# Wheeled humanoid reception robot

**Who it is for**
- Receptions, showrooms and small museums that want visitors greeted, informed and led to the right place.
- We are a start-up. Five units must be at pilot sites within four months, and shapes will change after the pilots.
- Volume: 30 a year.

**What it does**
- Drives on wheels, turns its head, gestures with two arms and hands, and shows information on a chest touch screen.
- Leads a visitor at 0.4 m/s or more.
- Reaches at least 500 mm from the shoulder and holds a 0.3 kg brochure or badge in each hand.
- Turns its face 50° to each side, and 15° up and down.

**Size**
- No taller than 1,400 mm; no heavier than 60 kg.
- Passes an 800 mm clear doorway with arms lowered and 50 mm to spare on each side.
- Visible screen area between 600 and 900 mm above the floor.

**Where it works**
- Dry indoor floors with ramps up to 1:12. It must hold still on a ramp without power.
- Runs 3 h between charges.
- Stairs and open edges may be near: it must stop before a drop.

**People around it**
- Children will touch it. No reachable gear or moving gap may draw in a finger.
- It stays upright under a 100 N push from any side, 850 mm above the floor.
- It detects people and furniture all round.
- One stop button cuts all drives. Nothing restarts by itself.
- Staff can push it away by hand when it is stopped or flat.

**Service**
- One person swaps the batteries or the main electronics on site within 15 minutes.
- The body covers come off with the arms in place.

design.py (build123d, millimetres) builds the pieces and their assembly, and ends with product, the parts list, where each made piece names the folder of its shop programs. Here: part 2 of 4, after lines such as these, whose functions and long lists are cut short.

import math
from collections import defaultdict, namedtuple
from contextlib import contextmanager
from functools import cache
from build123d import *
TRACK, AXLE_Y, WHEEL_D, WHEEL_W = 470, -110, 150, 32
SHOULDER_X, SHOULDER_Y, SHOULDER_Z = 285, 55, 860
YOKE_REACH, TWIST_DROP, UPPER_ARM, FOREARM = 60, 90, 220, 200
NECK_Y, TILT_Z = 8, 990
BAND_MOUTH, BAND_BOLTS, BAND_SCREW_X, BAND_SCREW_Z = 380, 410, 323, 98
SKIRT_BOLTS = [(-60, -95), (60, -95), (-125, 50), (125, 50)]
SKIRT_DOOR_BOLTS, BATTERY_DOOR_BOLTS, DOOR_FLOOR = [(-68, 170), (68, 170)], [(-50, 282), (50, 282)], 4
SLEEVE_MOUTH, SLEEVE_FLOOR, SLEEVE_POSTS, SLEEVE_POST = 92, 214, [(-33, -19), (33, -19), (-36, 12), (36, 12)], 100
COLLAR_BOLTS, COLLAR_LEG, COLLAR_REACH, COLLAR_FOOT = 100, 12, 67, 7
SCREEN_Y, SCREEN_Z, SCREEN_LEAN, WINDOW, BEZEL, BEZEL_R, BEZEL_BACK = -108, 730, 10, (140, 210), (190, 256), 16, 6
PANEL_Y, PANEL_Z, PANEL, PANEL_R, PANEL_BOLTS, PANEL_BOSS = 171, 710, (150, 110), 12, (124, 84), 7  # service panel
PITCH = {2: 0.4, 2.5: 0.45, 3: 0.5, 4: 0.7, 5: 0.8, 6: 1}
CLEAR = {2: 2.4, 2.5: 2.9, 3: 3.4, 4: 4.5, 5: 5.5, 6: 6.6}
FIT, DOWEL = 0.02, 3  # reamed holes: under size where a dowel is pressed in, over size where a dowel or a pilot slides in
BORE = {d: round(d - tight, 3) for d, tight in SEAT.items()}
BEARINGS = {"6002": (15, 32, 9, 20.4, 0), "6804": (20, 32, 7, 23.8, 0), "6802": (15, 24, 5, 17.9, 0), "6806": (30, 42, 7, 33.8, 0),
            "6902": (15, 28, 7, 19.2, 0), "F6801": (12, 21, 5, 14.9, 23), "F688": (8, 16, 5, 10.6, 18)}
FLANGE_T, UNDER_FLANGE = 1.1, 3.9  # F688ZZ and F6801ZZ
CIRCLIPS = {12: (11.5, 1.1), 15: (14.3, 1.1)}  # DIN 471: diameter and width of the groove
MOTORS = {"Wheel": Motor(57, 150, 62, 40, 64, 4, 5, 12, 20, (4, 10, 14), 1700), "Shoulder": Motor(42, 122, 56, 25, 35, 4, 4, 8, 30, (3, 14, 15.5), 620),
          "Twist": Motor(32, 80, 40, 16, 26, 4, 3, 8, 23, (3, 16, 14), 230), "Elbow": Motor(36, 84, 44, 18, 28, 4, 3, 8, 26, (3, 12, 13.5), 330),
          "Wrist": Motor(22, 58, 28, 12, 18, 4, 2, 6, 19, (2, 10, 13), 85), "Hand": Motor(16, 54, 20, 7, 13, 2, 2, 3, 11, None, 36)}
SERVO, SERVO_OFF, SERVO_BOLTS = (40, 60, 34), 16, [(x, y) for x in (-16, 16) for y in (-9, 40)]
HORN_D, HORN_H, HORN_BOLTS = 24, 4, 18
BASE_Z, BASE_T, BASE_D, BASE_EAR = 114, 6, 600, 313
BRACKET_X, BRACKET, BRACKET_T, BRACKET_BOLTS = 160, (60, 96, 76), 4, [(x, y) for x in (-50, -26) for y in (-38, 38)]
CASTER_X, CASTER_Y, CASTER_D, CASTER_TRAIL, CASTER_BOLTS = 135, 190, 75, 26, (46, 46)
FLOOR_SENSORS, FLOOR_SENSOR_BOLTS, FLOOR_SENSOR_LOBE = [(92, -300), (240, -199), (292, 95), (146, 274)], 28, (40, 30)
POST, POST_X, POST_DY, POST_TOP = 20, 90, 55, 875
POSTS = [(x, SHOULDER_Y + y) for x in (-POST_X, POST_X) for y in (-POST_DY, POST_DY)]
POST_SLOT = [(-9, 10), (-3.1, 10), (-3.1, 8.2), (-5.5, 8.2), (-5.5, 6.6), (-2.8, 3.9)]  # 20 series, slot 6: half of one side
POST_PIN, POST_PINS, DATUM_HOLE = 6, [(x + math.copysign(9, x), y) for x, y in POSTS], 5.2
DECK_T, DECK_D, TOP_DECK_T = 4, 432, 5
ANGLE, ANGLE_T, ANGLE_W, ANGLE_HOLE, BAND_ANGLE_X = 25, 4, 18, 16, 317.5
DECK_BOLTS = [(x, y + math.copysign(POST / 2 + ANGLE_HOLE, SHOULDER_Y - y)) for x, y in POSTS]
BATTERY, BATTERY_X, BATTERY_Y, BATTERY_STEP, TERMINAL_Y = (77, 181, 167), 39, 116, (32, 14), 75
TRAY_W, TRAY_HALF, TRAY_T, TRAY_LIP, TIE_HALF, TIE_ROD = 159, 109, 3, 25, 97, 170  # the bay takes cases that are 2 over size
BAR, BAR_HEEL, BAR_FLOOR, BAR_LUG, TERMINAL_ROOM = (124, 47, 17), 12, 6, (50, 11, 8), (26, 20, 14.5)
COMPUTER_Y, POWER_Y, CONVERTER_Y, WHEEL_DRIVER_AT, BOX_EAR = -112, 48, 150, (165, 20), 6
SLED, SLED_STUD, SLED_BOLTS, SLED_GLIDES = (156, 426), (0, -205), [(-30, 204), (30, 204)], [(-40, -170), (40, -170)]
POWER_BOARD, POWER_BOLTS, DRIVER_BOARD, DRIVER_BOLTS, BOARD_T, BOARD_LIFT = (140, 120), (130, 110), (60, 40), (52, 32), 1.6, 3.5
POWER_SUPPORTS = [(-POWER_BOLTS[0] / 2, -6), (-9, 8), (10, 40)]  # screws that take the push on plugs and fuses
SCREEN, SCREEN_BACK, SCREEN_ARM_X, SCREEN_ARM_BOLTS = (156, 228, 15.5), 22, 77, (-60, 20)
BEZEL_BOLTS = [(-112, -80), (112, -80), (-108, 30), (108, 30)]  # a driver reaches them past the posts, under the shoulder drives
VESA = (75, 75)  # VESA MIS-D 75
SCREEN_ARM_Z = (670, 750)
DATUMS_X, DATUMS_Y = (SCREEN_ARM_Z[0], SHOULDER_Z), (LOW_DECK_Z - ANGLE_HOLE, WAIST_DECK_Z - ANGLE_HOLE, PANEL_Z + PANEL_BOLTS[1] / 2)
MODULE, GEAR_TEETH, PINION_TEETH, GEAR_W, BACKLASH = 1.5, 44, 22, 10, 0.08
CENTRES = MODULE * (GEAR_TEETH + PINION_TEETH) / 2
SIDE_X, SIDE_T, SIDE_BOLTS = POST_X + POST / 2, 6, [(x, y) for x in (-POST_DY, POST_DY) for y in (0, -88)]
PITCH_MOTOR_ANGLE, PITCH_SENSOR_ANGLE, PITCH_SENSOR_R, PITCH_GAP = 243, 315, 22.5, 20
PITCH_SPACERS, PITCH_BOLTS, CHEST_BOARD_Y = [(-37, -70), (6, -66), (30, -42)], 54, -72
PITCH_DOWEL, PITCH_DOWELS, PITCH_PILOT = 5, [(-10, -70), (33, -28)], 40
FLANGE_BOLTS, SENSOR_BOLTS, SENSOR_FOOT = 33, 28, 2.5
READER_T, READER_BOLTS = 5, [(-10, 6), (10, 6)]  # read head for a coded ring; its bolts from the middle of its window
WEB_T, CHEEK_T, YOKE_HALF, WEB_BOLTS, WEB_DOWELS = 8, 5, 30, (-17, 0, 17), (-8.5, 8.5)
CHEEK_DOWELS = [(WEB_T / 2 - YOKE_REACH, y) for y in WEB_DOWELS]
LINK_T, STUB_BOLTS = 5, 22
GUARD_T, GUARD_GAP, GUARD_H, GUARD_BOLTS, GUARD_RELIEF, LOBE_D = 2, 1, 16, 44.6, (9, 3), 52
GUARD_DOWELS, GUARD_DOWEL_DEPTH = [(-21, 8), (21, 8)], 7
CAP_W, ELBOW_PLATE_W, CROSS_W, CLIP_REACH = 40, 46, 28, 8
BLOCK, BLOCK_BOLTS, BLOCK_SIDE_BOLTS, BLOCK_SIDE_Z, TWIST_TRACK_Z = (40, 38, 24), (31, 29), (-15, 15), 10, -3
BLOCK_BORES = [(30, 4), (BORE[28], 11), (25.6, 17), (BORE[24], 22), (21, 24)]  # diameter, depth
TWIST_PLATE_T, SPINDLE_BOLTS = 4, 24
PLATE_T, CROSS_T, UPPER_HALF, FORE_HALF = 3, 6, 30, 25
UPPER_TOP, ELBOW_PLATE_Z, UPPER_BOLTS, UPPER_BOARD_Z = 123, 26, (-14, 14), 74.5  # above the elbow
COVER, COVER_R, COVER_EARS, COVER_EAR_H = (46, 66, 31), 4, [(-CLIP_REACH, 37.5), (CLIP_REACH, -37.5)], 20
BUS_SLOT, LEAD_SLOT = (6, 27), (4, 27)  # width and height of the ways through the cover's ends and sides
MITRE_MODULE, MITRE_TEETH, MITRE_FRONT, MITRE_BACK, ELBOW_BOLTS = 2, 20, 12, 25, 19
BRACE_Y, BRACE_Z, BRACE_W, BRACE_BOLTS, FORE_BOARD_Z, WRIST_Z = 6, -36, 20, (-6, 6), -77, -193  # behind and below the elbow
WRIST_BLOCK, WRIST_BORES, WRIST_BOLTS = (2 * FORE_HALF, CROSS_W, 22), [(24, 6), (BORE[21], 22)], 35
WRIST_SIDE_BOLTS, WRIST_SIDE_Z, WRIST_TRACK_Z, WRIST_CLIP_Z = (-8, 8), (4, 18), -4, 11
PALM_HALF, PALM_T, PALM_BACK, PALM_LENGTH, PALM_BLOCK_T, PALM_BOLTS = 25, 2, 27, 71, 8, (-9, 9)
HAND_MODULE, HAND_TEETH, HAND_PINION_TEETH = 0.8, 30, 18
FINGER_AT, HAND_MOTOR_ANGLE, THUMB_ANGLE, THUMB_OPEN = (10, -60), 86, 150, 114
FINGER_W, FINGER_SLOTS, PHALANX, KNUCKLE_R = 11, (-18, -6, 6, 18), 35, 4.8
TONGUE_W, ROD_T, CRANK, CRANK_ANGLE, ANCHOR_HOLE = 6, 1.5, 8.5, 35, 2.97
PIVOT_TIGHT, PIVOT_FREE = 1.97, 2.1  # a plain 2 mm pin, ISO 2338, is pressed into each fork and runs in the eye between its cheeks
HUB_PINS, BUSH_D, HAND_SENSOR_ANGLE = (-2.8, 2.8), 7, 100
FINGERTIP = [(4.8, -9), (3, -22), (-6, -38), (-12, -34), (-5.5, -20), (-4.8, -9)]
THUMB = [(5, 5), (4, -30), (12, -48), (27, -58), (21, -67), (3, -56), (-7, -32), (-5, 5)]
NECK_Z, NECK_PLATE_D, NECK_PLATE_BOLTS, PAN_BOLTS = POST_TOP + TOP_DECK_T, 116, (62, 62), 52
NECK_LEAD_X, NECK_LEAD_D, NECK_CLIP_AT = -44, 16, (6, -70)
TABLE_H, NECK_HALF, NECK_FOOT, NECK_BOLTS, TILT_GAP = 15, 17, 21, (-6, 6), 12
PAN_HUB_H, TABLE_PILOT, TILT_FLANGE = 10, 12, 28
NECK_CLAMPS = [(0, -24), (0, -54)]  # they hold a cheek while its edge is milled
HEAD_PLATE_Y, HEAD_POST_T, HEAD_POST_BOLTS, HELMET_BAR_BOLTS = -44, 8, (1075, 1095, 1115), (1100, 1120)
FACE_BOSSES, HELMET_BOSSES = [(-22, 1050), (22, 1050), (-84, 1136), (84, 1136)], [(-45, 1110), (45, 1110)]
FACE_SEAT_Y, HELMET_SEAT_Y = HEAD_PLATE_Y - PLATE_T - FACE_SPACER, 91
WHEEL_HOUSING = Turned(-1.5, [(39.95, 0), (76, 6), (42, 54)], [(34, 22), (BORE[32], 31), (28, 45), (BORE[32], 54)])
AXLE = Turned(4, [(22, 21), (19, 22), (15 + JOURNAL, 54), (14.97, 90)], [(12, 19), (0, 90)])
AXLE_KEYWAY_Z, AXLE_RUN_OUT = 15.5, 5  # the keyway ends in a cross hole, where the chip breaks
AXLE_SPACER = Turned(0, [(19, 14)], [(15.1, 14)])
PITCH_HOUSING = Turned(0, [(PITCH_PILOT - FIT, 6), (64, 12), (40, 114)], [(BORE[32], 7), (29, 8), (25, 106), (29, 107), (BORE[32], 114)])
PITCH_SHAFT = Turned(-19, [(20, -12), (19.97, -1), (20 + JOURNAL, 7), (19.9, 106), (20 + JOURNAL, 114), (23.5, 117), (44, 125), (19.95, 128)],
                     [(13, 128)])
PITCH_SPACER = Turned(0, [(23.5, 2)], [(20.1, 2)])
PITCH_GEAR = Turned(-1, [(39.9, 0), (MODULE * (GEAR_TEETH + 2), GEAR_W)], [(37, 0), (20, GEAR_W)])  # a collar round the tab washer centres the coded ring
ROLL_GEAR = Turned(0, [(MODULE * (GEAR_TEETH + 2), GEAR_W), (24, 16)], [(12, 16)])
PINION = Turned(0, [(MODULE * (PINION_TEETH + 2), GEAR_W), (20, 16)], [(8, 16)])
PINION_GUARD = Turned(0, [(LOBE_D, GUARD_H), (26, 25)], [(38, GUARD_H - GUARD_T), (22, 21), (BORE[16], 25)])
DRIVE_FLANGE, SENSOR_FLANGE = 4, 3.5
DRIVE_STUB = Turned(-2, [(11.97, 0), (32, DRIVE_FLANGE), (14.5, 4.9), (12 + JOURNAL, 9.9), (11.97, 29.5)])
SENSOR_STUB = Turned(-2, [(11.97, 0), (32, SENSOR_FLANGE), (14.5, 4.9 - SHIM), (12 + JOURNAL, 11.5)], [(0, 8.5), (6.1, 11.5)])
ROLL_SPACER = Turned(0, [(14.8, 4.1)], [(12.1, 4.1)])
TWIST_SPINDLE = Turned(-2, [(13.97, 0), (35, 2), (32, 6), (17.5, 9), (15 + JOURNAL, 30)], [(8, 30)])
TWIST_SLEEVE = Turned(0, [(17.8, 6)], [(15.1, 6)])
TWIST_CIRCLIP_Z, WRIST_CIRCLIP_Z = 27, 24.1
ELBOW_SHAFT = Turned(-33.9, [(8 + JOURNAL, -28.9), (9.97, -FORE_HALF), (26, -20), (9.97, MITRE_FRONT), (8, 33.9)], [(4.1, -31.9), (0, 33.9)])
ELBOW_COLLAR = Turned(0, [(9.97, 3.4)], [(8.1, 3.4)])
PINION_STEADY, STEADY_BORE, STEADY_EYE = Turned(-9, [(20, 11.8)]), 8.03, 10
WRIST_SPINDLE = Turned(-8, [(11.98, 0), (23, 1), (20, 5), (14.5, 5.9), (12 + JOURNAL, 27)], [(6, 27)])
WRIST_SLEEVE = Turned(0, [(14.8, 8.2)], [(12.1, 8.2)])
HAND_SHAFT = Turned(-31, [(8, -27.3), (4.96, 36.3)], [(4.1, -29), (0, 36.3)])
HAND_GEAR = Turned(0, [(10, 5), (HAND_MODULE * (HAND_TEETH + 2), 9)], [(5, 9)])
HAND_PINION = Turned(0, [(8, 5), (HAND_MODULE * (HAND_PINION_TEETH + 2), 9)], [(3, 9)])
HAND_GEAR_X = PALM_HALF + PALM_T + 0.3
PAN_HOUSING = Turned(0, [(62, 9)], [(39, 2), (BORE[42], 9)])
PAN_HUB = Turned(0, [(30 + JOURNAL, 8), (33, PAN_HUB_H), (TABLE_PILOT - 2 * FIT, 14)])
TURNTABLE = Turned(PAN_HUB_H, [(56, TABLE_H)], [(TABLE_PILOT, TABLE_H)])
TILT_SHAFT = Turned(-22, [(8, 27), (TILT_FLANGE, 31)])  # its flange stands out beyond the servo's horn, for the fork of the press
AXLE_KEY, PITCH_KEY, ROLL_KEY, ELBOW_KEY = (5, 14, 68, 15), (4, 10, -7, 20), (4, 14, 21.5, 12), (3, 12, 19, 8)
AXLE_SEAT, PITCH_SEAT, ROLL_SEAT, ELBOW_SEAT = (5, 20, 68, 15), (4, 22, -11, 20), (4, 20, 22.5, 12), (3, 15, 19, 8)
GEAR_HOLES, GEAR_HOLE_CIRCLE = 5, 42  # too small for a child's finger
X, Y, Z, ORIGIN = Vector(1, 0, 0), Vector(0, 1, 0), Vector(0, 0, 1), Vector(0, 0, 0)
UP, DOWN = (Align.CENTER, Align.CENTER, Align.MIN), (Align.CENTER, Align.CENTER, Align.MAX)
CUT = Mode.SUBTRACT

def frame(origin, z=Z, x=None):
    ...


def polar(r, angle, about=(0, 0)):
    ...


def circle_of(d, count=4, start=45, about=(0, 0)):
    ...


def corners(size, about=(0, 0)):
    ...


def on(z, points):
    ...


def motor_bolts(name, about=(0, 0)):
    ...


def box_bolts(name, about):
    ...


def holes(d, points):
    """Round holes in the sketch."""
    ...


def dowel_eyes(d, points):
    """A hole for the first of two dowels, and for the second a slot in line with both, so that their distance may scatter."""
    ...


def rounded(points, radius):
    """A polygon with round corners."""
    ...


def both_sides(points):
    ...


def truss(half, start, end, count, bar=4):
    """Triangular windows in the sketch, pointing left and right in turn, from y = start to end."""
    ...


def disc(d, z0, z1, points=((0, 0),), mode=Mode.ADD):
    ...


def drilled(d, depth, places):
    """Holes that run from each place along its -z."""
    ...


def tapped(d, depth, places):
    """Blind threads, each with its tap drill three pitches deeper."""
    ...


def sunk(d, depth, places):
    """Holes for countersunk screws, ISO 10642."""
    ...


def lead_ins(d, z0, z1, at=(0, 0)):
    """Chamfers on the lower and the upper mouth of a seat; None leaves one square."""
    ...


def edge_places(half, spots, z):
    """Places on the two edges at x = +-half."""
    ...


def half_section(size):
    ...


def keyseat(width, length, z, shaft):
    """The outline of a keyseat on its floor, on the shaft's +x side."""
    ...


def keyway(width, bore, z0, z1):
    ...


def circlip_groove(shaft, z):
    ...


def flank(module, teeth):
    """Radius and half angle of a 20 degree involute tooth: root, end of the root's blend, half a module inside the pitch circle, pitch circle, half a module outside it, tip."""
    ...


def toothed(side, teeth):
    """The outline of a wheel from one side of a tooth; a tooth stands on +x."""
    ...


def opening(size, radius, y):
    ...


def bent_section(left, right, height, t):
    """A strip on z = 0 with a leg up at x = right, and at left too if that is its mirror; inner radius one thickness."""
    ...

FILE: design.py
def make_wheel_bracket():
    axle = frame((0, 0, BASE_Z - WHEEL_D / 2), X, Y)
    with BuildPart() as bracket:
        extrude(bent_section(-BRACKET[0], 0, BRACKET[2], BRACKET_T), BRACKET[1] / 2, both=True)
        drilled(CLEAR[6], BRACKET_T, on(BRACKET_T, BRACKET_BOLTS))
        drilled(MOTORS["Wheel"].pilot + 0.2, BRACKET_T, [axle])
        drilled(CLEAR[5], BRACKET_T, [axle * Pos(*p) for p in motor_bolts("Wheel")])
    return bracket.part


def make_wheel_housing():
    with BuildPart() as housing:
        revolve(half_section(WHEEL_HOUSING))
        disc(CLEAR[5], 0, 6, motor_bolts("Wheel"), CUT)
    return housing.part


def make_axle():
    m = MOTORS["Wheel"]
    with BuildPart() as axle:
        revolve(half_section(AXLE))
        keyway(m.key[0], m.shaft, AXLE.start, AXLE_KEYWAY_Z)
        drilled(AXLE_RUN_OUT, m.shaft, [frame((m.shaft, 0, AXLE_KEYWAY_Z), X)])
        extrude(keyseat(*AXLE_SEAT), 5, mode=CUT)
        tapped(5, 11, [(0, 0, AXLE.outside[-1][1])])
    return axle.part


def post_section():
    side = both_sides(POST_SLOT)[::-1]
    return [tuple(Vector(p).rotate(Axis.Z, 90 * k))[:2] for k in range(4) for p in side]


def make_post():
    length = POST_TOP - BASE_Z - BASE_T
    with BuildPart() as post:
        with BuildSketch():
            Polygon(*post_section(), align=None)
            holes(5 - PITCH[5], [(0, 0)])
        extrude(amount=length)
        drilled(5, 14, [frame((0, 0, length)), frame(ORIGIN, -Z)])
        for way, levels in ((X, DATUMS_X), (Y, DATUMS_Y)):
            drilled(DATUM_HOLE, POST, [frame(way * (POST / 2) + Z * (z - BASE_Z - BASE_T), way) for z in levels])
    return post.part


def angle_bracket(top_hole, side_hole):
    with BuildPart() as angle:
        with BuildSketch():
            Rectangle(ANGLE, ANGLE_T, align=Align.MIN)
            Rectangle(ANGLE_T, ANGLE, align=Align.MIN)
        extrude(amount=ANGLE_W / 2, both=True)
        drilled(top_hole, ANGLE_T, [frame((ANGLE_HOLE, 0, 0), -Y)])
        drilled(side_hole, ANGLE_T, [frame((0, ANGLE_HOLE, 0), -X)])
    return angle.part


def make_deck_angle():
    return angle_bracket(4, CLEAR[5])


def make_band_angle():
    return angle_bracket(4, 4)


def post_passages():
    """What both middle decks have: room for the posts, and holes over the angles."""
    with Locations(*POSTS):
        Rectangle(POST + 0.6, POST + 0.6, mode=CUT)
    holes(CLEAR[4], DECK_BOLTS)


def make_electronics_deck():
    with BuildPart() as deck:
        with BuildSketch():
            Circle(DECK_D / 2)
            post_passages()
            holes(4, circle_of(BAND_BOLTS, 6, 0) + SLED_BOLTS + [SLED_STUD])
            add(opening((120, 250), 20, 20), mode=CUT)
            with Locations((-145, 20), (145, 20)):
                SlotOverall(170, 56, rotation=90, mode=CUT)
        extrude(amount=DECK_T)
    return deck.part


def make_electronics_sled():
    """Carries computer, power board and converter out through the skirt's door; its fork slides under a stud."""
    half, end = SLED[0] / 2, SLED[1] / 2
    with BuildPart() as sled:
        with BuildSketch():
            add(rounded(both_sides([(4.2, SLED_STUD[1] + 6), (4.2, 5 - end), (12, -end), (40, -end), (half, 28 - end), (half, end)]), 2))
            holes(4, box_bolts("Computer", (0, COMPUTER_Y)) + box_bolts("Converter", (0, CONVERTER_Y)))
            holes(2.5, [(x, POWER_Y + y) for x, y in corners(POWER_BOLTS) + POWER_SUPPORTS])
            holes(CLEAR[4], SLED_BOLTS + [(x, y - ANGLE_HOLE) for x, y in SKIRT_DOOR_BOLTS])
        extrude(amount=DECK_T)
    return sled.part


def make_waist_deck():
    with BuildPart() as deck:
        with BuildSketch():
            add(rounded(both_sides([(75, -108), (136, -20), (136, 62), (104, 124)]), 4))
            post_passages()
            holes(4, SKIRT_BOLTS)
            add(opening((130, 80), 15, SHOULDER_Y), mode=CUT)
            add(opening((110, 55), 15, -52), mode=CUT)
        extrude(amount=DECK_T)
    return deck.part


def make_shoulder_deck():
    edge, reach, neck = POST_X + POST / 2, POST_DY + POST / 2, NECK_Y - SHOULDER_Y
    with BuildPart() as deck:
        with BuildSketch():
            add(rounded(both_sides([(50, -90), (edge, -reach), (edge, -42), (74, -42), (74, 42), (edge, 42), (edge, reach)]), 4))
            holes(CLEAR[5], corners((2 * POST_X, 2 * POST_DY)))
            holes(4, corners(NECK_PLATE_BOLTS, (0, neck)))
            holes(NECK_LEAD_D + 4, [(NECK_LEAD_X, neck)])
            holes(6, circle_of(COLLAR_BOLTS, 3, 30, (0, neck))[:2])
            add(opening((SERVO[0] + 10, 120), 6, neck + 30), mode=CUT)  # the pan servo hangs through it
        extrude(amount=TOP_DECK_T)
    return deck.part


def make_battery_tray():
    """A drawer between the posts."""
    with BuildPart() as tray:
        extrude(bent_section(-TRAY_HALF, TRAY_HALF, TRAY_LIP, TRAY_T), TRAY_W / 2, both=True)
        disc(5, 0, TRAY_T, circle_of(2 * TIE_HALF, 2, 0), CUT)
        for d, place in zip((3, CLEAR[4]), edge_places(TRAY_HALF, [0], ANGLE_HOLE)):
            drilled(d, TRAY_T, [place])
    return tray.part


def make_battery_bar():
    """An insulating clamp on the step at one end of both batteries, and a hood over their terminals. The tie rod is at the origin."""
    terminal = TIE_HALF - TERMINAL_Y
    with BuildPart() as bar:
        extrude(opening(BAR[:2], 4, BAR[1] / 2 - BAR_HEEL), BAR[2])
        with Locations((-BATTERY_X, terminal), (BATTERY_X, terminal)):
            Box(*TERMINAL_ROOM, align=UP, mode=CUT)
            Box(8, BAR[1], 11, align=(Align.CENTER, Align.MAX, Align.MIN), mode=CUT)
        Box(*BAR_LUG, align=DOWN)
        disc(CLEAR[5], -BAR_LUG[2], BAR_FLOOR, mode=CUT)
        disc(19, BAR_FLOOR, BAR[2], mode=CUT)
    return bar.part


def make_screen_plate():
    with BuildPart() as plate:
        with BuildSketch():
            add(rounded(both_sides([(119, -88), (119, -73), (85, -46), (85, -4), (115, 23), (115, 38), (76, 64), (58, 127)]), 6))
            holes(CLEAR[4], corners(VESA))
            holes(CLEAR[3], BEZEL_BOLTS)
            for y, size in ((-63, (120, 26)), (0, (50, 54)), (82, (76, 54))):
                add(opening(size, 10, y), mode=CUT)
        extrude(amount=PLATE_T)
        sunk(3, PLATE_T, [(s * SCREEN_ARM_X, y, PLATE_T) for s in (1, -1) for y in SCREEN_ARM_BOLTS])
    return plate.part


def make_screen_arm():
    seat = lambda along: polar(along, 90 - SCREEN_LEAN, polar(SCREEN_BACK + PLATE_T, -SCREEN_LEAN, (SCREEN_Y, 0)))
    low, high = (z - SCREEN_Z for z in SCREEN_ARM_Z)
    with BuildPart() as arm:
        with BuildSketch():
            add(rounded([seat(-72), (POST / 2, low - 12), (POST / 2, high + 12), seat(32)], 3))
            add(rounded([(-74, low + 2), (-16, low + 2), (-16, high - 4), (-62, high - 4)], 8), mode=CUT)
            holes(CLEAR[5], [(0, low), (0, high)])
        extrude(amount=CROSS_T)
        tapped(3, 8, [frame((*seat(y), CROSS_T / 2), polar(1, 180 - SCREEN_LEAN)) for y in SCREEN_ARM_BOLTS])
    return arm.part


def make_rear_plate():
    with BuildPart() as plate:
        with BuildSketch():
            RectangleRounded(2 * POST_X + POST, 104, 6)
            RectangleRounded(110, 84, 10, mode=CUT)
            holes(4, corners(PANEL_BOLTS))
            holes(CLEAR[5], corners((2 * POST_X, PANEL_BOLTS[1])))
        extrude(amount=DECK_T)
    return plate.part


def circuit_board(size, bolts, supports=()):
    with BuildPart() as board:
        with BuildSketch():
            Rectangle(*size)
            holes(2.7, [*corners(bolts), *supports])
        extrude(amount=BOARD_T)
    return board.part


def make_power_board():
    return circuit_board(POWER_BOARD, POWER_BOLTS, POWER_SUPPORTS)


def make_joint_driver():
    return circuit_board(DRIVER_BOARD, DRIVER_BOLTS)


# ---------------------------------------------------------------- shoulder
PITCH_MOTOR_AT = polar(CENTRES, PITCH_MOTOR_ANGLE)
PITCH_READER = frame((*polar(PITCH_SENSOR_R, PITCH_SENSOR_ANGLE), CHEEK_T + READER_T), -Z, polar(1, PITCH_SENSOR_ANGLE + 90))  # back down on the motor plate


def make_shoulder_plate():
    edge = POST_DY + POST / 2
    with BuildPart() as plate:
        with BuildSketch():
            add(rounded(both_sides([(edge, -98), (edge, 10), (22, 31)]), 5))
            holes(PITCH_PILOT, [(0, 0)])
            holes(BORE[16], [PITCH_MOTOR_AT])
            holes(PITCH_DOWEL - FIT, PITCH_DOWELS)
            holes(CLEAR[5], SIDE_BOLTS)
            holes(4, circle_of(PITCH_BOLTS) + SLEEVE_POSTS + PITCH_SPACERS)
            holes(2.5, corners(DRIVER_BOLTS, (0, CHEST_BOARD_Y)))
        extrude(amount=SIDE_T)
        lead_ins(PITCH_PILOT, None, SIDE_T)
        lead_ins(BORE[16], 0, SIDE_T, PITCH_MOTOR_AT)
    return plate.part


def make_pitch_motor_plate():
    with BuildPart() as plate:
        with BuildSketch():
            add(rounded([(-44, -22), (-44, -78), (10, -75), (38, -46), (38, 2), (22, 2), (2, -20)], 4))
            holes(MOTORS["Shoulder"].pilot + FIT, [PITCH_MOTOR_AT])
            add(dowel_eyes(PITCH_DOWEL, PITCH_DOWELS), mode=CUT)
            holes(CLEAR[4], motor_bolts("Shoulder", PITCH_MOTOR_AT) + PITCH_SPACERS)
            holes(2, [tuple(point(PITCH_READER, p)[:2]) for p in READER_BOLTS])
        extrude(amount=CHEEK_T)
        lead_ins(MOTORS["Shoulder"].pilot + FIT, 0, CHEEK_T, PITCH_MOTOR_AT)
    return plate.part


def make_pitch_housing():
    with BuildPart() as housing:
        revolve(half_section(PITCH_HOUSING))
        disc(CLEAR[4], SIDE_T, 12, circle_of(PITCH_BOLTS), CUT)
    return housing.part


def make_pitch_shaft():
    with BuildPart() as shaft:
        revolve(half_section(PITCH_SHAFT))
        with BuildSketch(Plane.XZ):
            with Locations((10, -12.75)):
                Rectangle(1.6, 1.5)  # relief of the M20 x 1 thread
        revolve(mode=CUT)
        extrude(keyseat(*PITCH_SEAT), 5, mode=CUT)
        disc(4, 117, 125, circle_of(FLANGE_BOLTS), CUT)
    return shaft.part


def plain_ring(size):
    with BuildPart() as ring:
        revolve(half_section(size))
    return ring.part


def make_axle_spacer():
    return plain_ring(AXLE_SPACER)


def make_pitch_spacer():
    return plain_ring(PITCH_SPACER)


def make_roll_spacer():
    return plain_ring(ROLL_SPACER)


def make_twist_sleeve():
    return plain_ring(TWIST_SLEEVE)


def make_wrist_sleeve():
    return plain_ring(WRIST_SLEEVE)


def make_pitch_gear():
    with BuildPart() as gear:
        revolve(half_section(PITCH_GEAR))
        extrude(toothed(flank(MODULE, GEAR_TEETH), GEAR_TEETH), 20, both=True, mode=Mode.INTERSECT)
        keyway(PITCH_KEY[0], PITCH_KEY[3], 0, GEAR_W)
    return gear.part


def make_roll_gear():
    with BuildPart() as gear:
        revolve(half_section(ROLL_GEAR))
        extrude(toothed(flank(MODULE, GEAR_TEETH), GEAR_TEETH), 20, both=True, mode=Mode.INTERSECT)
        keyway(ROLL_KEY[0], ROLL_KEY[3], 0, 16)
        disc(GEAR_HOLES, 0, GEAR_W, circle_of(GEAR_HOLE_CIRCLE, 12, 15), CUT)
    return gear.part


def make_shoulder_pinion():
    m = MOTORS["Shoulder"]
    with BuildPart() as pinion:
        revolve(half_section(PINION))
        extrude(toothed(flank(MODULE, PINION_TEETH), PINION_TEETH), 20, both=True, mode=Mode.INTERSECT)
        keyway(m.key[0], m.shaft, 0, 16)
        drilled(3, 8, [frame((-10, 0, 13), -X)])
    return pinion.part


def make_yoke_web():
    with BuildPart() as web:
        with BuildSketch():
            RectangleRounded(2 * YOKE_HALF, 48, 1)
            holes(20, [(0, 0)])
            holes(CLEAR[4], circle_of(FLANGE_BOLTS))
        extrude(amount=WEB_T)
        tapped(4, 9, edge_places(YOKE_HALF, WEB_BOLTS, WEB_T / 2))
        drilled(DOWEL - FIT, 6, edge_places(YOKE_HALF, WEB_DOWELS, WEB_T / 2))
    return web.part


def yoke_cheek():
    with BuildSketch() as sketch:
        add(rounded([(-YOKE_REACH, -24), (-40, -24), (0, -20), (19, 0), (19, CENTRES), (-16, CENTRES + 16), (-YOKE_REACH, 24)], 3))
        Circle(21)
        with Locations((0, CENTRES)):
            Circle(LOBE_D / 2)
        add(rounded([(-48, -15), (-23, -13), (-23, 14), (-30, 34), (-48, 18)], 4), mode=CUT)
        holes(BORE[21], [(0, 0)])
        holes(CLEAR[4], [(WEB_T / 2 - YOKE_REACH, y) for y in WEB_BOLTS])
        add(dowel_eyes(DOWEL, CHEEK_DOWELS), mode=CUT)
    return sketch.sketch


def make_front_cheek():
    with BuildPart() as cheek:
        with BuildSketch():
            add(yoke_cheek())
            holes(MOTORS["Shoulder"].pilot + FIT, [(0, CENTRES)])
            holes(CLEAR[4], motor_bolts("Shoulder", (0, CENTRES)))
            holes(3, circle_of(GUARD_BOLTS, 2, 0, (0, CENTRES)))
            holes(DOWEL - FIT, [(x, CENTRES + y) for x, y in GUARD_DOWELS])
        extrude(amount=CHEEK_T)
        lead_ins(BORE[21], 0, CHEEK_T)
        lead_ins(MOTORS["Shoulder"].pilot + FIT, 0, CHEEK_T, (0, CENTRES))
    return cheek.part


def make_pinion_guard():
    """A cap over the roll pinion and both nips of its mesh; it carries the pinion's outer bearing."""
    with BuildPart() as guard:
        revolve(half_section(PINION_GUARD))
        disc(ROLL_GEAR.outside[0][0] + 2 * GUARD_GAP, 0, GUARD_H - GUARD_T, [(0, -CENTRES)], CUT)
        disc(GUARD_RELIEF[0], 0, GUARD_RELIEF[1], motor_bolts("Shoulder"), CUT)
        disc(CLEAR[3], 0, GUARD_H, circle_of(GUARD_BOLTS, 2, 0), CUT)
        extrude(dowel_eyes(DOWEL, GUARD_DOWELS), GUARD_DOWEL_DEPTH, mode=CUT)
    return guard.part


def make_rear_cheek():
    with BuildPart() as cheek:
        with BuildSketch():
            add(yoke_cheek())
            holes(MOTORS["Shoulder"].d + 0.4, [(0, CENTRES)])
            holes(2, circle_of(SENSOR_BOLTS, 2, 0))
        extrude(amount=CHEEK_T)
        lead_ins(BORE[21], 0, CHEEK_T)
    return cheek.part


def make_drive_stub():
    with BuildPart() as stub:
        revolve(half_section(DRIVE_STUB))
        sunk(3, DRIVE_FLANGE, on(DRIVE_FLANGE, circle_of(STUB_BOLTS)))
        extrude(keyseat(*ROLL_SEAT), 5, mode=CUT)
        tapped(5, 11, [(0, 0, DRIVE_STUB.outside[-1][1])])
    return stub.part


def make_sensor_stub():
    with BuildPart() as stub:
        revolve(half_section(SENSOR_STUB))
        sunk(3, SENSOR_FLANGE, on(SENSOR_FLANGE, circle_of(STUB_BOLTS)))
    return stub.part


# ---------------------------------------------------------------- upper arm and forearm
def make_shoulder_link():
    with BuildPart() as link:
        with BuildSketch():
            Circle(BLOCK[0] / 2)
            Rectangle(BLOCK[0], TWIST_DROP - 1, align=(Align.CENTER, Align.MAX))
            truss(14, -74, -17, 3, bar=6)
            holes(12, [(0, 0)])
            holes(3, circle_of(STUB_BOLTS))
            holes(CLEAR[4], [(x, BLOCK_SIDE_Z - TWIST_DROP) for x in BLOCK_SIDE_BOLTS])
        extrude(amount=LINK_T)
    return link.part


def make_twist_housing():
    with BuildPart() as housing:
        with BuildSketch():
            RectangleRounded(*BLOCK[:2], 1)
        extrude(amount=BLOCK[2])
        for d, depth in BLOCK_BORES:
            drilled(d, depth, [(0, 0, BLOCK[2])])
        for (_, mouth), (d, _) in zip(BLOCK_BORES[::2], BLOCK_BORES[1::2]):
            lead_ins(d, None, BLOCK[2] - mouth)
        tapped(3, 7, on(BLOCK[2], corners(BLOCK_BOLTS)))
        tapped(4, 9, [frame((x, s * BLOCK[1] / 2, BLOCK_SIDE_Z), Y * s) for s in (1, -1) for x in BLOCK_SIDE_BOLTS])
        tapped(2, 4, [frame((BLOCK[0] / 2, y, TWIST_TRACK_Z + z), X) for y, z in READER_BOLTS])
    return housing.part


def make_twist_motor_plate():
    with BuildPart() as plate:
        with BuildSketch():
            RectangleRounded(BLOCK[0], BLOCK[1] - 1, 2)
            holes(MOTORS["Twist"].pilot + 0.2, [(0, 0)])
            holes(CLEAR[3], corners(BLOCK_BOLTS))
        extrude(amount=TWIST_PLATE_T)
        sunk(3, TWIST_PLATE_T, on(TWIST_PLATE_T, circle_of(MOTORS["Twist"].bolts, 4, 0)))
    return plate.part


def make_twist_spindle():
    m = MOTORS["Twist"]
    with BuildPart() as spindle:
        revolve(half_section(TWIST_SPINDLE))
        circlip_groove(15, TWIST_CIRCLIP_Z)
        keyway(m.key[0], m.shaft, TWIST_SPINDLE.start, TWIST_SPINDLE.outside[-1][1])
        disc(3, 0, TWIST_SPINDLE.outside[2][1], circle_of(SPINDLE_BOLTS), CUT)
    return spindle.part


def make_upper_arm_cap():
    with BuildPart() as cap:
        with BuildSketch():
            RectangleRounded(2 * UPPER_HALF, CAP_W, 1)
            holes(14, [(0, 0)])
        extrude(amount=CROSS_T)
        sunk(3, CROSS_T, on(CROSS_T, circle_of(SPINDLE_BOLTS)))
        tapped(3, 8, edge_places(UPPER_HALF, UPPER_BOLTS, CROSS_T / 2))
        drilled(DOWEL - FIT, 8, edge_places(UPPER_HALF, [0], CROSS_T / 2))
    return cap.part


def make_elbow_motor_plate():
    with BuildPart() as plate:
        with BuildSketch():
            RectangleRounded(2 * UPPER_HALF, ELBOW_PLATE_W, 1)
            holes(MOTORS["Elbow"].pilot + FIT, [(0, 0)])
        extrude(amount=CROSS_T)
        lead_ins(MOTORS["Elbow"].pilot + FIT, 0, CROSS_T)
        sunk(3, CROSS_T, on(CROSS_T, motor_bolts("Elbow")))
        tapped(3, 8, edge_places(UPPER_HALF, UPPER_BOLTS, CROSS_T / 2))
        drilled(DOWEL - FIT, 8, edge_places(UPPER_HALF, [0], CROSS_T / 2))
        tapped(3, 5, [frame((0, way * ELBOW_PLATE_W / 2, CROSS_T / 2), Y * way) for way in (1, -1)])
    return plate.part


def make_elbow_guard():
    """Half of a hood round the mitre gears, between the forearm's plates."""
    with BuildPart() as guard:
        with BuildSketch():
            for width, mode in ((ELBOW_PLATE_W + 2 * GUARD_T, Mode.ADD), (ELBOW_PLATE_W, CUT)):
                Circle(width / 2, mode=mode)
                Rectangle(width, ELBOW_PLATE_Z + CROSS_T + 2, align=(Align.CENTER, Align.MIN), mode=mode)
        extrude(amount=FORE_HALF - 0.6, both=True)
        split(bisect_by=Plane.YZ.offset(0.3))
        drilled(CLEAR[3], GUARD_T, edge_places(ELBOW_PLATE_W / 2 + GUARD_T, [ELBOW_PLATE_Z + CROSS_T / 2], 0))
    return guard.part


def make_driver_cover():
    """Over the upper arm's driver, on the side toward the body. It drops over the plugged leads, and its ears carry the clips of the bus."""
    with BuildPart() as cover:
        with BuildSketch():
            RectangleRounded(*COVER[:2], COVER_R)
        extrude(amount=COVER[2])
        fillet(cover.faces().sort_by(Axis.Z)[-1].edges(), COVER_R - 1)
        with BuildSketch(), Locations(*[(x, y - math.copysign(4, y)) for x, y in COVER_EARS]):
            SlotCenterToCenter(8, 8, rotation=90)
        extrude(amount=COVER_EAR_H)
        with BuildSketch():
            RectangleRounded(COVER[0] - 2 * GUARD_T, COVER[1] - 2 * GUARD_T, COVER_R - GUARD_T)
        extrude(amount=COVER[2] - GUARD_T, mode=CUT)
        for plane, (width, height) in ((Plane.XZ, BUS_SLOT), (Plane.YZ, LEAD_SLOT)):
            with BuildSketch(plane):
                SlotOverall(2 * height, width, rotation=90)
            extrude(amount=COVER[1], both=True, mode=CUT)
        disc(CLEAR[3], 0, COVER_EAR_H, COVER_EARS, CUT)
    return cover.part


UPPER_LEVELS = (ELBOW_PLATE_Z + CROSS_T / 2, UPPER_TOP - CROSS_T / 2)
UPPER_SCREWS, UPPER_DOWELS = [(y, z) for y in UPPER_BOLTS for z in UPPER_LEVELS], [(0, z) for z in UPPER_LEVELS]
FORE_SCREWS = [(BRACE_Y + CROSS_T / 2, BRACE_Z + z) for z in BRACE_BOLTS] + [(y, WRIST_Z + z) for y in WRIST_SIDE_BOLTS for z in WRIST_SIDE_Z]


def make_upper_arm_plate():
    with BuildPart() as plate:
        with BuildSketch():
            add(rounded(both_sides([(ELBOW_PLATE_W / 2, -3), (ELBOW_PLATE_W / 2, UPPER_TOP)]), 3))
            Circle(ELBOW_PLATE_W / 2)
            truss(12.5, 42, 107, 4)
            holes(3, [(y, UPPER_BOARD_Z + z) for y, z in COVER_EARS])
            holes(BORE[16], [(0, 0)])
            holes(CLEAR[3], UPPER_SCREWS)
            holes(DOWEL + FIT, UPPER_DOWELS)
            holes(2.5, corners(DRIVER_BOLTS[::-1], (0, UPPER_BOARD_Z)))
            holes(2, circle_of(SENSOR_BOLTS, 2, 0))
        extrude(amount=PLATE_T)
        lead_ins(BORE[16], 0, PLATE_T)
    return plate.part

def make_forearm_plate():
    with BuildPart() as plate:
        with BuildSketch():
            add(rounded(both_sides([(14, 1 - FOREARM), (26, -180), (26, -148), (20, -128), (20, -48), (13, -34), (13, 0)]), 4))
            Circle(ELBOW_PLATE_W / 2 - 1)
            truss(12.5, -136, -48, 5)
            holes(10, [(0, 0)])
            holes(6, [(x, y) for x in (-14, 14) for y in (-150, -163)])
            holes(CLEAR[3], sorted(set(both_sides(FORE_SCREWS))))  # one plate serves both sides
            holes(2.5, corners(DRIVER_BOLTS[::-1], (0, FORE_BOARD_Z)))
        extrude(amount=PLATE_T)
        sunk(3, PLATE_T, on(PLATE_T, circle_of(ELBOW_BOLTS)))
    return plate.part


def make_forearm_brace():
    """It lies along the back of the forearm, and stays too near the elbow's hood for a finger to be drawn in."""
    with BuildPart() as brace:
        with BuildSketch():
            RectangleRounded(2 * FORE_HALF, BRACE_W, 1)
            holes(3, [(0, 0)])
        extrude(amount=CROSS_T)
        tapped(3, 8, edge_places(FORE_HALF, BRACE_BOLTS, CROSS_T / 2))
    return brace.part


def make_wrist_motor_plate():
    with BuildPart() as plate:
        with BuildSketch():
            RectangleRounded(WRIST_BLOCK[0] - 1, WRIST_BLOCK[1], 2)
            holes(MOTORS["Wrist"].pilot + 0.2, [(0, 0)])
            holes(CLEAR[2], motor_bolts("Wrist"))
            holes(CLEAR[3], circle_of(WRIST_BOLTS, 2, 0))
        extrude(amount=TWIST_PLATE_T)
    return plate.part


def make_wrist_housing():
    """Both wrist bearings lie in one bore, so that the gearmotor bears torque only."""
    top = WRIST_BLOCK[2]
    with BuildPart() as housing:
        with BuildSketch():
            RectangleRounded(*WRIST_BLOCK[:2], 1)
        extrude(amount=top)
        for d, depth in WRIST_BORES:
            drilled(d, depth, [(0, 0, top)])
        lead_ins(BORE[21], 0, top - WRIST_BORES[0][1])
        tapped(3, 7, on(top, circle_of(WRIST_BOLTS, 2, 0)))
        tapped(3, 8, [place for z in WRIST_SIDE_Z for place in edge_places(FORE_HALF, WRIST_SIDE_BOLTS, z)])
        tapped(3, 5, [frame((s * 2 * CLIP_REACH, CROSS_W / 2, WRIST_CLIP_Z), Y) for s in (1, -1)])
        tapped(2, 4, [frame((x, -CROSS_W / 2, WRIST_TRACK_Z + z), -Y) for x, z in READER_BOLTS])
    return housing.part


def make_elbow_shaft():
    with BuildPart() as shaft:
        revolve(half_section(ELBOW_SHAFT))
        disc(3, -FORE_HALF, ELBOW_SHAFT.outside[2][1], circle_of(ELBOW_BOLTS), CUT)
        extrude(keyseat(*ELBOW_SEAT), 5, mode=CUT)
    return shaft.part


def make_elbow_collar():
    return plain_ring(ELBOW_COLLAR)


def make_pinion_steady():
    """It rides on the elbow's shaft and carries the tip of the motor's shaft, so that the pinion runs between two bearings."""
    d, top = PINION_STEADY.outside[0]
    with BuildPart() as steady:
        revolve(half_section(PINION_STEADY))
        drilled(STEADY_EYE, d, [frame((d / 2, 0, 0), X)])
        drilled(STEADY_BORE, top, [(0, 0, top)])
        lead_ins(STEADY_BORE, None, top)
    return steady.part


def make_wrist_spindle():
    m = MOTORS["Wrist"]
    with BuildPart() as spindle:
        revolve(half_section(WRIST_SPINDLE))
        circlip_groove(12, WRIST_CIRCLIP_Z)
        keyway(m.key[0], m.shaft, WRIST_SPINDLE.start, WRIST_SPINDLE.outside[-1][1])
        drilled(3, 12, [frame((0, 6, -PALM_BLOCK_T / 2), Y)])
    return spindle.part


# ---------------------------------------------------------------- hand
HAND_MOTOR_AT = polar(HAND_MODULE * (HAND_TEETH + HAND_PINION_TEETH) / 2, HAND_MOTOR_ANGLE, FINGER_AT)
THUMB_AT = polar(HAND_MODULE * HAND_TEETH, THUMB_ANGLE, FINGER_AT)
ANCHOR_AT = polar(CRANK, -CRANK_ANGLE, FINGER_AT)
TIP_PIN = polar(CRANK, 180 + CRANK_ANGLE)
ROD_LENGTH = math.hypot(2 * TIP_PIN[0], PHALANX)


def make_palm_block():
    with BuildPart() as block:
        with BuildSketch():
            add(rounded(both_sides([(6, -10), (12, -14), (PALM_HALF, -14), (PALM_HALF, 14), (12, 14), (6, 10)]), 1))
            holes(12, [(0, 0)])
        extrude(amount=PALM_BLOCK_T)
        drilled(3, 20, [frame((0, 10, PALM_BLOCK_T / 2), Y)])
        tapped(3, 8, edge_places(PALM_HALF, PALM_BOLTS, PALM_BLOCK_T / 2))
    return block.part


def make_palm():
    """A channel that lies on the back of the hand."""
    half = PALM_HALF + PALM_T
    side = lambda y, z: frame((half, z, PALM_BACK - y), X)
    with BuildPart() as palm:
        extrude(bent_section(-half, half, 48, PALM_T), PALM_LENGTH, dir=-Y)
        extrude(Plane.YZ * rounded([(0, -9), (0, 42), (-58, 47), (-PALM_LENGTH, 32), (-PALM_LENGTH, -9)], 5), half, both=True, mode=Mode.INTERSECT)
        drilled(BUSH_D - FIT, 2 * half, [side(*FINGER_AT), side(*THUMB_AT)])
        drilled(2, PALM_T, [side(*p) * Pos(0, 0, PALM_T - 2 * half) for p in circle_of(SENSOR_BOLTS, 2, HAND_SENSOR_ANGLE, THUMB_AT)])
        drilled(ANCHOR_HOLE, 2 * half, [side(*ANCHOR_AT)])
        drilled(CLEAR[3], 2 * half, [side(y, -PALM_BLOCK_T / 2) for y in PALM_BOLTS])
        drilled(MOTORS["Hand"].pilot + 0.1, PALM_T, [side(*HAND_MOTOR_AT)])
        drilled(MOTORS["Hand"].d + 0.5, PALM_T, [side(*HAND_MOTOR_AT) * Pos(0, 0, PALM_T - 2 * half)])
        drilled(CLEAR[2], PALM_T, [side(*p) for p in motor_bolts("Hand", HAND_MOTOR_AT)])
    return palm.part


def make_hand_cover():
    """Over the hand's three gears; its foot lies under the palm's screws."""
    room, high = HAND_GEAR.outside[-1][0] / 2 + GUARD_GAP, HAND_GEAR.outside[-1][1] + 0.3 + GUARD_GAP
    axes = rounded([FINGER_AT, THUMB_AT, HAND_MOTOR_AT], 0)
    with BuildPart() as cover:
        with BuildSketch():
            offset(axes, room + 1.5)
        extrude(amount=high + 1.5)
        fillet(cover.faces().sort_by(Axis.Z)[-1].edges(), 2)
        with BuildSketch():
            add(rounded([(-14, 0), (-14, -40), (22, -40), (14, 0)], 3))
            holes(CLEAR[3], [(y, -PALM_BLOCK_T / 2) for y in PALM_BOLTS])
        extrude(amount=2 * GUARD_T)
        with BuildSketch():
            offset(axes, room)
        extrude(amount=high, mode=CUT)
    return cover.part


def make_hand_shaft():
    with BuildPart() as shaft:
        revolve(half_section(HAND_SHAFT))
        drilled(2, 6, [frame((3, 0, z), X) for z in (*(slot + off for slot in FINGER_SLOTS for off in HUB_PINS), HAND_GEAR_X + 2.5)])
    return shaft.part


def make_hand_gear():
    with BuildPart() as gear:
        revolve(half_section(HAND_GEAR))
        extrude(toothed(flank(HAND_MODULE, HAND_TEETH), HAND_TEETH), 10, both=True, mode=Mode.INTERSECT)
        drilled(2, 10, [frame((5, 0, 2.5), X)])
    return gear.part


def make_hand_pinion():
    with BuildPart() as pinion:
        revolve(half_section(HAND_PINION))
        extrude(toothed(flank(HAND_MODULE, HAND_PINION_TEETH), HAND_PINION_TEETH), 10, both=True, mode=Mode.INTERSECT)
        drilled(2, 4, [frame((4, 0, 2.5), X)])
    return pinion.part


def make_finger_link():
    with BuildPart() as link:
        with BuildSketch():
            SlotCenterPoint((0, -PHALANX / 2), (0, 0), 2 * KNUCKLE_R)
            holes(5, [(0, 0)])
            holes(PIVOT_TIGHT, [(0, -PHALANX)])
        extrude(amount=FINGER_W / 2, both=True)
        with BuildSketch():
            Rectangle(12, 2 * PHALANX, align=(Align.CENTER, Align.MAX))
            Circle(KNUCKLE_R, mode=CUT)
        extrude(amount=TONGUE_W / 2 + 0.3, both=True, mode=CUT)
        drilled(2, 10, [frame((5, 0, z), X) for z in HUB_PINS])
    return link.part


def make_fingertip():
    with BuildPart() as tip:
        with BuildSketch():
            add(rounded(FINGERTIP, 2.5))
        extrude(amount=FINGER_W / 2, both=True)
        chamfer(tip.faces().filter_by(Axis.Z).edges(), 1)
        with BuildSketch():
            Circle(KNUCKLE_R)
            with Locations(TIP_PIN):
                Circle(3.2)
            add(rounded([(4, 0), (3.5, -13), (-4, -16), (-8.5, -6), (-3, 2)], 0))
            holes(PIVOT_FREE, [(0, 0)])
            holes(PIVOT_TIGHT, [TIP_PIN])
        extrude(amount=TONGUE_W / 2, both=True)
        extrude(rounded([(8, 8), (8, -3), (-3, -10), (-14, -10), (-14, 8)], 0), ROD_T / 2 + 0.3, both=True, mode=CUT)
    return tip.part


def make_finger_rod():
    """Cranked round the finger's hub; it pulls the tip in as the finger closes."""
    with BuildPart() as rod:
        with BuildSketch():
            spine = [(0, 0), (7, 4.4), (22, 0), (ROD_LENGTH, 0)]
            add(rounded([(x, y - 2.1) for x, y in spine] + [(x, y + 2.1) for x, y in spine[::-1]], 1))
            Circle(3.2)
            with Locations((ROD_LENGTH, 0)):
                Circle(2.8)
            holes(3.1, [(0, 0)])
            holes(PIVOT_FREE, [(ROD_LENGTH, 0)])
        extrude(amount=ROD_T)
    return rod.part


def make_thumb():
    with BuildPart() as thumb:
        with BuildSketch():
            add(rounded(THUMB, 4.5))
        extrude(amount=FINGER_W / 2, both=True)
        chamfer(thumb.faces().filter_by(Axis.Z).edges(), 1)
        disc(5, -FINGER_W, FINGER_W, mode=CUT)
        drilled(2, 12, [frame((6, 0, z), X) for z in HUB_PINS])
    return thumb.part


# ---------------------------------------------------------------- neck
CHEEK_FOOT = NECK_Z + HORN_H + TABLE_H - TILT_Z


def make_neck_plate():
    with BuildPart() as plate:
        with BuildSketch():
            Circle(NECK_PLATE_D / 2)
            holes(HORN_D + 2, [(0, 0)])
            holes(NECK_LEAD_D, [(NECK_LEAD_X, 0)])
            holes(CLEAR[4], corners(NECK_PLATE_BOLTS))
            holes(3, circle_of(COLLAR_BOLTS, 3, 30) + circle_of(PAN_BOLTS, 3, 30))
        extrude(amount=PLATE_T)
        sunk(3, PLATE_T, on(PLATE_T, SERVO_BOLTS))
    return plate.part


def make_pan_housing():
    with BuildPart() as housing:
        revolve(half_section(PAN_HOUSING))
        sunk(3, 9, on(9, circle_of(PAN_BOLTS, 3, 30)))
    return housing.part


TABLE_BOLTS = [(s * (NECK_HALF + CROSS_T / 2), y) for s in (1, -1) for y in NECK_BOLTS]


def make_pan_hub():
    with BuildPart() as hub:
        revolve(half_section(PAN_HUB))
        disc(CLEAR[2.5], 0, PAN_HUB_H, circle_of(HORN_BOLTS), CUT)
    return hub.part


def make_turntable():
    with BuildPart() as table:
        revolve(half_section(TURNTABLE))
        disc(CLEAR[2.5], PAN_HUB_H, TABLE_H, circle_of(HORN_BOLTS), CUT)
        sunk(3, TABLE_H - PAN_HUB_H, [frame(p, -Z) for p in on(PAN_HUB_H, TABLE_BOLTS)])
    return table.part


def make_neck_cheek():
    with BuildPart() as cheek:
        with BuildSketch():
            add(rounded(both_sides([(NECK_FOOT / 2, CHEEK_FOOT), (21, -14), (21, 45)]), 2))
            holes(3, [NECK_CLIP_AT])
            holes(CLEAR[4], NECK_CLAMPS)
            holes(BORE[16], [(0, 0)])
            holes(CLEAR[3], SERVO_BOLTS)
            holes(18, [(0, 26)])
        extrude(amount=CROSS_T)
        lead_ins(BORE[16], 0, CROSS_T)
        tapped(3, 8, [frame((x, CHEEK_FOOT, CROSS_T / 2), -Y) for x in NECK_BOLTS])
    return cheek.part


def make_tilt_shaft():
    with BuildPart() as shaft:
        revolve(half_section(TILT_SHAFT))
        disc(CLEAR[2.5], 20, 31, circle_of(HORN_BOLTS), CUT)
        drilled(3, 10, [frame((5, 0, 0), X)])
    return shaft.part


def make_head_post():
    front, rear = HEAD_PLATE_Y - NECK_Y, HELMET_SEAT_Y - CROSS_T - NECK_Y
    low, high = HEAD_POST_BOLTS[0] - TILT_Z - 10, HELMET_BAR_BOLTS[-1] - TILT_Z + 7
    with BuildPart() as post:
        with BuildSketch():
            add(rounded([(10, -10), (10, 54), (rear, high - 36), (rear, high), (front, high), (front, low), (-10, 48), (-10, -10)], 4))
            add(rounded([(0, 62), (rear - 18, high - 34), (rear - 18, high - 10), (front + 14, high - 10), (front + 14, low + 10)], 6), mode=CUT)
            holes(8, [(0, 0)])
        extrude(amount=HEAD_POST_T)
        drilled(3, 20, [frame((10, 0, HEAD_POST_T / 2), X)])
        tapped(3, 8, [frame((front, z - TILT_Z, HEAD_POST_T / 2), -X) for z in HEAD_POST_BOLTS])
        tapped(4, 8, [frame((rear, z - TILT_Z, HEAD_POST_T / 2), X) for z in HELMET_BAR_BOLTS])
    return post.part


def make_helmet_bar():
    reach, level = HELMET_BOSSES[1]
    with BuildPart() as bar:
        with BuildSketch():
            add(rounded(both_sides([(8, -17), (reach + 8, -8), (reach + 8, 8), (8, 17)]), 4))
            holes(4, circle_of(2 * reach, 2, 0))
            holes(CLEAR[4], [(0, z - level) for z in HELMET_BAR_BOLTS])
        extrude(amount=CROSS_T)
    return bar.part


def make_head_plate():
    up = lambda points: [(x, z - TILT_Z) for x, z in points]
    with BuildPart() as plate:
        with BuildSketch():
            add(rounded(both_sides([(28, 52), (96, 144), (92, 159)]), 5))
            holes(CLEAR[4], up(FACE_BOSSES))
            holes(CLEAR[3], up((0, z) for z in HEAD_POST_BOLTS))
            holes(26, [(-28, 94), (28, 94)])
        extrude(amount=PLATE_T)
    return plate.part


# ---------------------------------------------------------------- bought parts
SCREW_HEADS = {"Cap": {2: (3.8, 2, 1.5), 2.5: (4.5, 2.5, 2), 3: (5.5, 3, 2.5), 4: (7, 4, 3), 5: (8.5, 5, 4), 6: (10, 6, 5)},
               "Button": {3: (5.7, 1.65, 2), 4: (7.6, 2.2, 2.5), 5: (9.5, 2.75, 3)}, "Sunk": {3: (6.72, 1.86, 2)}}


def hexagon(across, z):
    with BuildSketch(Plane.XY.offset(z)) as sketch:
        RegularPolygon(across / 2, 6, major_radius=False)
    return sketch.sketch


def make_screw(kind, d, length):
    head, high, key = SCREW_HEADS[kind][d] if kind != "Set" else (d, 2, d / 2)
    top = {"Cap": [(d / 2, 0), (head / 2, 0), (head / 2, high)], "Sunk": [(d / 2, -high), (head / 2, 0)], "Set": [(d / 2, 0)],
           "Button": [(d / 2, 0), (head / 2, 0), (head / 2, 0.2 * high), (0.4 * head, 0.65 * high), (0.23 * head, high)]}[kind]
    with BuildPart() as screw:
        revolve(Plane.XZ * rounded([(0, -length), (d / 2, -length), *top, (0, top[-1][1])], 0))
        extrude(hexagon(key, top[-1][1]), -0.6 * high, mode=CUT)
    return screw.part


def make_ring(bore, d, height):
    with BuildPart() as ring:
        disc(d, 0, height)
        if bore:
            disc(bore, 0, height, mode=CUT)
    return ring.part


def make_insert(d, length):
    with BuildPart() as insert:
        disc(d + 1, -length, 0)
        disc(d, -length, 0, mode=CUT)
    return insert.part


def make_nut(d, across, height, collar=0):
    with BuildPart() as nut:
        extrude(hexagon(across, 0), height)
        disc(across - 1, 0, height + collar)
        disc(d, 0, height + collar, mode=CUT)
    return nut.part


def make_locknut():
    with BuildPart() as nut:
        disc(32, 0, 6)
        disc(20, 0, 6, mode=CUT)
        with PolarLocations(16, 4):
            Box(4, 4, 6, align=UP, mode=CUT)
    return nut.part


def make_tab_washer():
    """One tab is bent into a slot of the nut, which lies below it."""
    with BuildPart() as washer:
        with BuildSketch():
            Circle(13)
            with PolarLocations(15, 10, 360 / 11, 3600 / 11):
                Rectangle(6, 3.8)
            holes(20.1, [(0, 0)])
            with Locations((8.5, 0)):
                Rectangle(6.6, 3.8, align=(Align.MIN, Align.CENTER))
        extrude(amount=1)
        with Locations((14.6, 0)):
            Box(1, 3.8, 3, align=DOWN)
    return washer.part


def make_cable_clip(d):
    with BuildPart() as clip:
        with BuildSketch(Plane.XZ):
            with Locations((-4, 0)):
                Rectangle(CLIP_REACH + 4, 2, align=Align.MIN)
            with Locations((CLIP_REACH, d / 2 + 1)):
                Circle(d / 2 + 1)
                Circle(d / 2, mode=CUT)
        extrude(amount=4, both=True)
        disc(3.2, 0, 2, mode=CUT)
    return clip.part


def make_fuse_holder():
    with BuildPart() as holder:
        Box(12, 16, 3, align=UP)
        extrude(opening((34, 28), 3, 21), 13)
        disc(CLEAR[3], 0, 3, mode=CUT)
    return holder.part


def make_circlip(shaft):
    with BuildPart() as clip:
        add(make_ring(CIRCLIPS[shaft][0], shaft + 3, 1))
        Box(10, 3, 2, align=(Align.MAX, Align.CENTER, Align.CENTER), mode=CUT)
    return clip.part


def make_flanged_bush(bore, d, length, flange, flange_t):
    with BuildPart() as bush:
        disc(d, -length, 0)
        disc(flange, 0, flange_t)
        disc(bore, -length, flange_t, mode=CUT)
    return bush.part


def make_tie_rod():
    with BuildPart() as rod:
        disc(5, -TIE_ROD, 0)
    return rod.part


def make_grommet(hole, t):
    with BuildPart() as grommet:
        disc(hole, 0, t)
        for z in (-1.5, t):
            disc(hole + 2, z, z + 1.5)
        disc(hole - 3, -1.5, t + 1.5, mode=CUT)
    return grommet.part


def make_standoff(d, length):
    with BuildPart() as standoff:
        extrude(hexagon({3: 5.5, 4: 7}[d], 0), length)
        disc(d, -6, 0)
        disc(d, length - 10, length, mode=CUT)
    return standoff.part


def make_key(width, length):
    with BuildPart() as key:
        Box(length, width, width, align=UP)
    return key.part


def make_slot_nut():
    """Its origin lies on the post's face; its sprung ball bears on the slot's floor."""
    with BuildPart() as nut:
        extrude(Plane.XZ.offset(-2) * rounded(both_sides([(2.9, -0.4), (2.9, -1.8), (5, -1.8), (5, -3.3), (3.3, -5)]), 0), 7, both=True)
        with Locations((0, 6, -4.6)):
            Sphere(1.5)
        disc(5, -5, 0, mode=CUT)
    return nut.part


def make_inner_ring(name):
    bore, _, width, middle, _ = BEARINGS[name]
    return make_ring(bore, middle, width)


def make_outer_ring(name):
    _, outside, width, middle, flange = BEARINGS[name]
    with BuildPart() as ring:
        disc(outside, 0, width)
        if flange:
            disc(flange, width - FLANGE_T, width)
        disc(middle + 0.5, 0, width, mode=CUT)
    return ring.part


def make_motor(name):
    m = MOTORS[name]
    with BuildPart() as motor:
        disc(m.d, -m.head, 0)
        disc(m.d - 1.5, 8 - m.length, -m.head)
        disc(m.d - 4, -m.length, 8 - m.length)
        if m.bolts > m.d:
            with BuildSketch():
                RectangleRounded(60, 60, 5)
            extrude(amount=-10)
        disc(m.pilot, 0, 1.5)
        disc(m.shaft + 0.06, -8, 1.5, mode=CUT)
        disc(m.shaft + 4.2, -8.05, -4.95, mode=CUT)
        disc(m.thread, -2.5 * m.thread, 0, motor_bolts(name), CUT)
    return motor.part


def make_motor_shaft(name):
    m = MOTORS[name]
    with BuildPart() as shaft:
        disc(m.shaft, -8, m.reach)
        disc(m.shaft + 4, -8, -5)
        if m.key:
            extrude(keyseat(*m.key, m.shaft), m.key[0])
        else:
            with Locations((m.shaft / 2, 0, 2)):
                Box(1, m.shaft, m.reach, align=UP, mode=CUT)
    return shaft.part


def make_servo():
    with BuildPart() as servo:
        extrude(opening(SERVO[:2], 4, SERVO_OFF), -SERVO[2])
        disc(HORN_D + 0.1, -3, 0, mode=CUT)
        disc(3, -9, 0, SERVO_BOLTS, CUT)
    return servo.part


def make_servo_horn():
    with BuildPart() as horn:
        disc(HORN_D, -3, HORN_H)
        disc(2.5, -2, HORN_H, circle_of(HORN_BOLTS), CUT)
    return horn.part


def make_mitre_gear():
    """The pitch cone's apex is the origin."""
    cone = MITRE_MODULE * MITRE_TEETH / math.sqrt(2)
    side = [(math.tan(math.pi / 4 + math.atan(r / cone - 1)), (a - 0.1) * math.sqrt(2)) for r, a in flank(MITRE_MODULE, MITRE_TEETH * math.sqrt(2))]
    with BuildPart() as gear:
        loft([Pos(0, 0, z) * toothed([(r * z, a) for r, a in side], MITRE_TEETH) for z in (MITRE_FRONT - 1, MITRE_BACK + 1)], ruled=True)
        blank = [(4, MITRE_FRONT), (13.8, MITRE_FRONT), (21.4, 18.6), (15, MITRE_BACK), (4, MITRE_BACK)]
        revolve(Plane.XZ * rounded(blank, 0), mode=Mode.INTERSECT)
        keyway(3, 8, MITRE_FRONT, MITRE_BACK)
    return gear.part


def make_angle_sensor():
    """It bridges the end of a shaft and looks along -z at the magnet there."""
    with BuildPart() as sensor:
        with BuildSketch():
            SlotCenterToCenter(SENSOR_BOLTS, 7)
            holes(2.2, circle_of(SENSOR_BOLTS, 2, 0))
        extrude(amount=SENSOR_FOOT)
        Box(23, 10, 4.5, align=UP)
        Box(20, 10, 1.5, align=UP, mode=CUT)
    return sensor.part


def make_ring_reader():
    """It looks along -z through the window at its origin."""
    with BuildPart() as reader:
        with BuildSketch():
            add(rounded(both_sides([(5, -2), (13, 3), (13, 9)]), 1))
            holes(2.2, READER_BOLTS)
        extrude(amount=READER_T)
        Box(4, 3, 0.1, align=UP, mode=CUT)
    return reader.part


def make_floor_sensor():
    with BuildPart() as sensor:
        with BuildSketch():
            SlotCenterToCenter(FLOOR_SENSOR_BOLTS, 8)
            holes(CLEAR[3], circle_of(FLOOR_SENSOR_BOLTS, 2, 0))
        extrude(amount=-2)
        Box(20, 12, 24, align=DOWN)
        disc(7, -24, -23, circle_of(9, 2, 0), CUT)
    return sensor.part


def make_wheel():
    with BuildPart() as wheel:
        disc(WHEEL_D, 5, 5 + WHEEL_W)
        fillet(wheel.edges().filter_by(GeomType.CIRCLE), 9)
        disc(112, 5, 16, mode=CUT)
        disc(112, 26, 5 + WHEEL_W, mode=CUT)
        disc(36, 2, 5 + WHEEL_W)
        disc(20, 0, 2)
        disc(22, 16, 26, circle_of(74, 6), CUT)
        disc(AXLE_KEY[3], 0, 5 + WHEEL_W, mode=CUT)
        keyway(AXLE_KEY[0], AXLE_KEY[3], 0, 5 + WHEEL_W)
    return wheel.part


def make_caster_plate():
    with BuildPart() as plate:
        with BuildSketch():
            RectangleRounded(62, 62, 6)
            holes(CLEAR[6], corners(CASTER_BOLTS))
        extrude(amount=-4)
        disc(44, -14, -4)
        disc(12, -26, -14)
    return plate.part


def make_caster_fork():
    axle = CASTER_D / 2 - BASE_Z
    with BuildPart() as fork:
        extrude(Plane.YZ * rounded([(-18, -24), (22, -24), (CASTER_TRAIL + 11, axle - 9), (CASTER_TRAIL - 9, axle - 9)], 5), 17, both=True)
        with Locations((0, 0, -30)):
            Box(27, 120, 80, align=DOWN, mode=CUT)
        disc(46, -28, -14)
        disc(12.1, -26.1, -14, mode=CUT)
        with Locations(frame((0, CASTER_TRAIL, axle), X)):
            Cylinder(4, 35)
    return fork.part
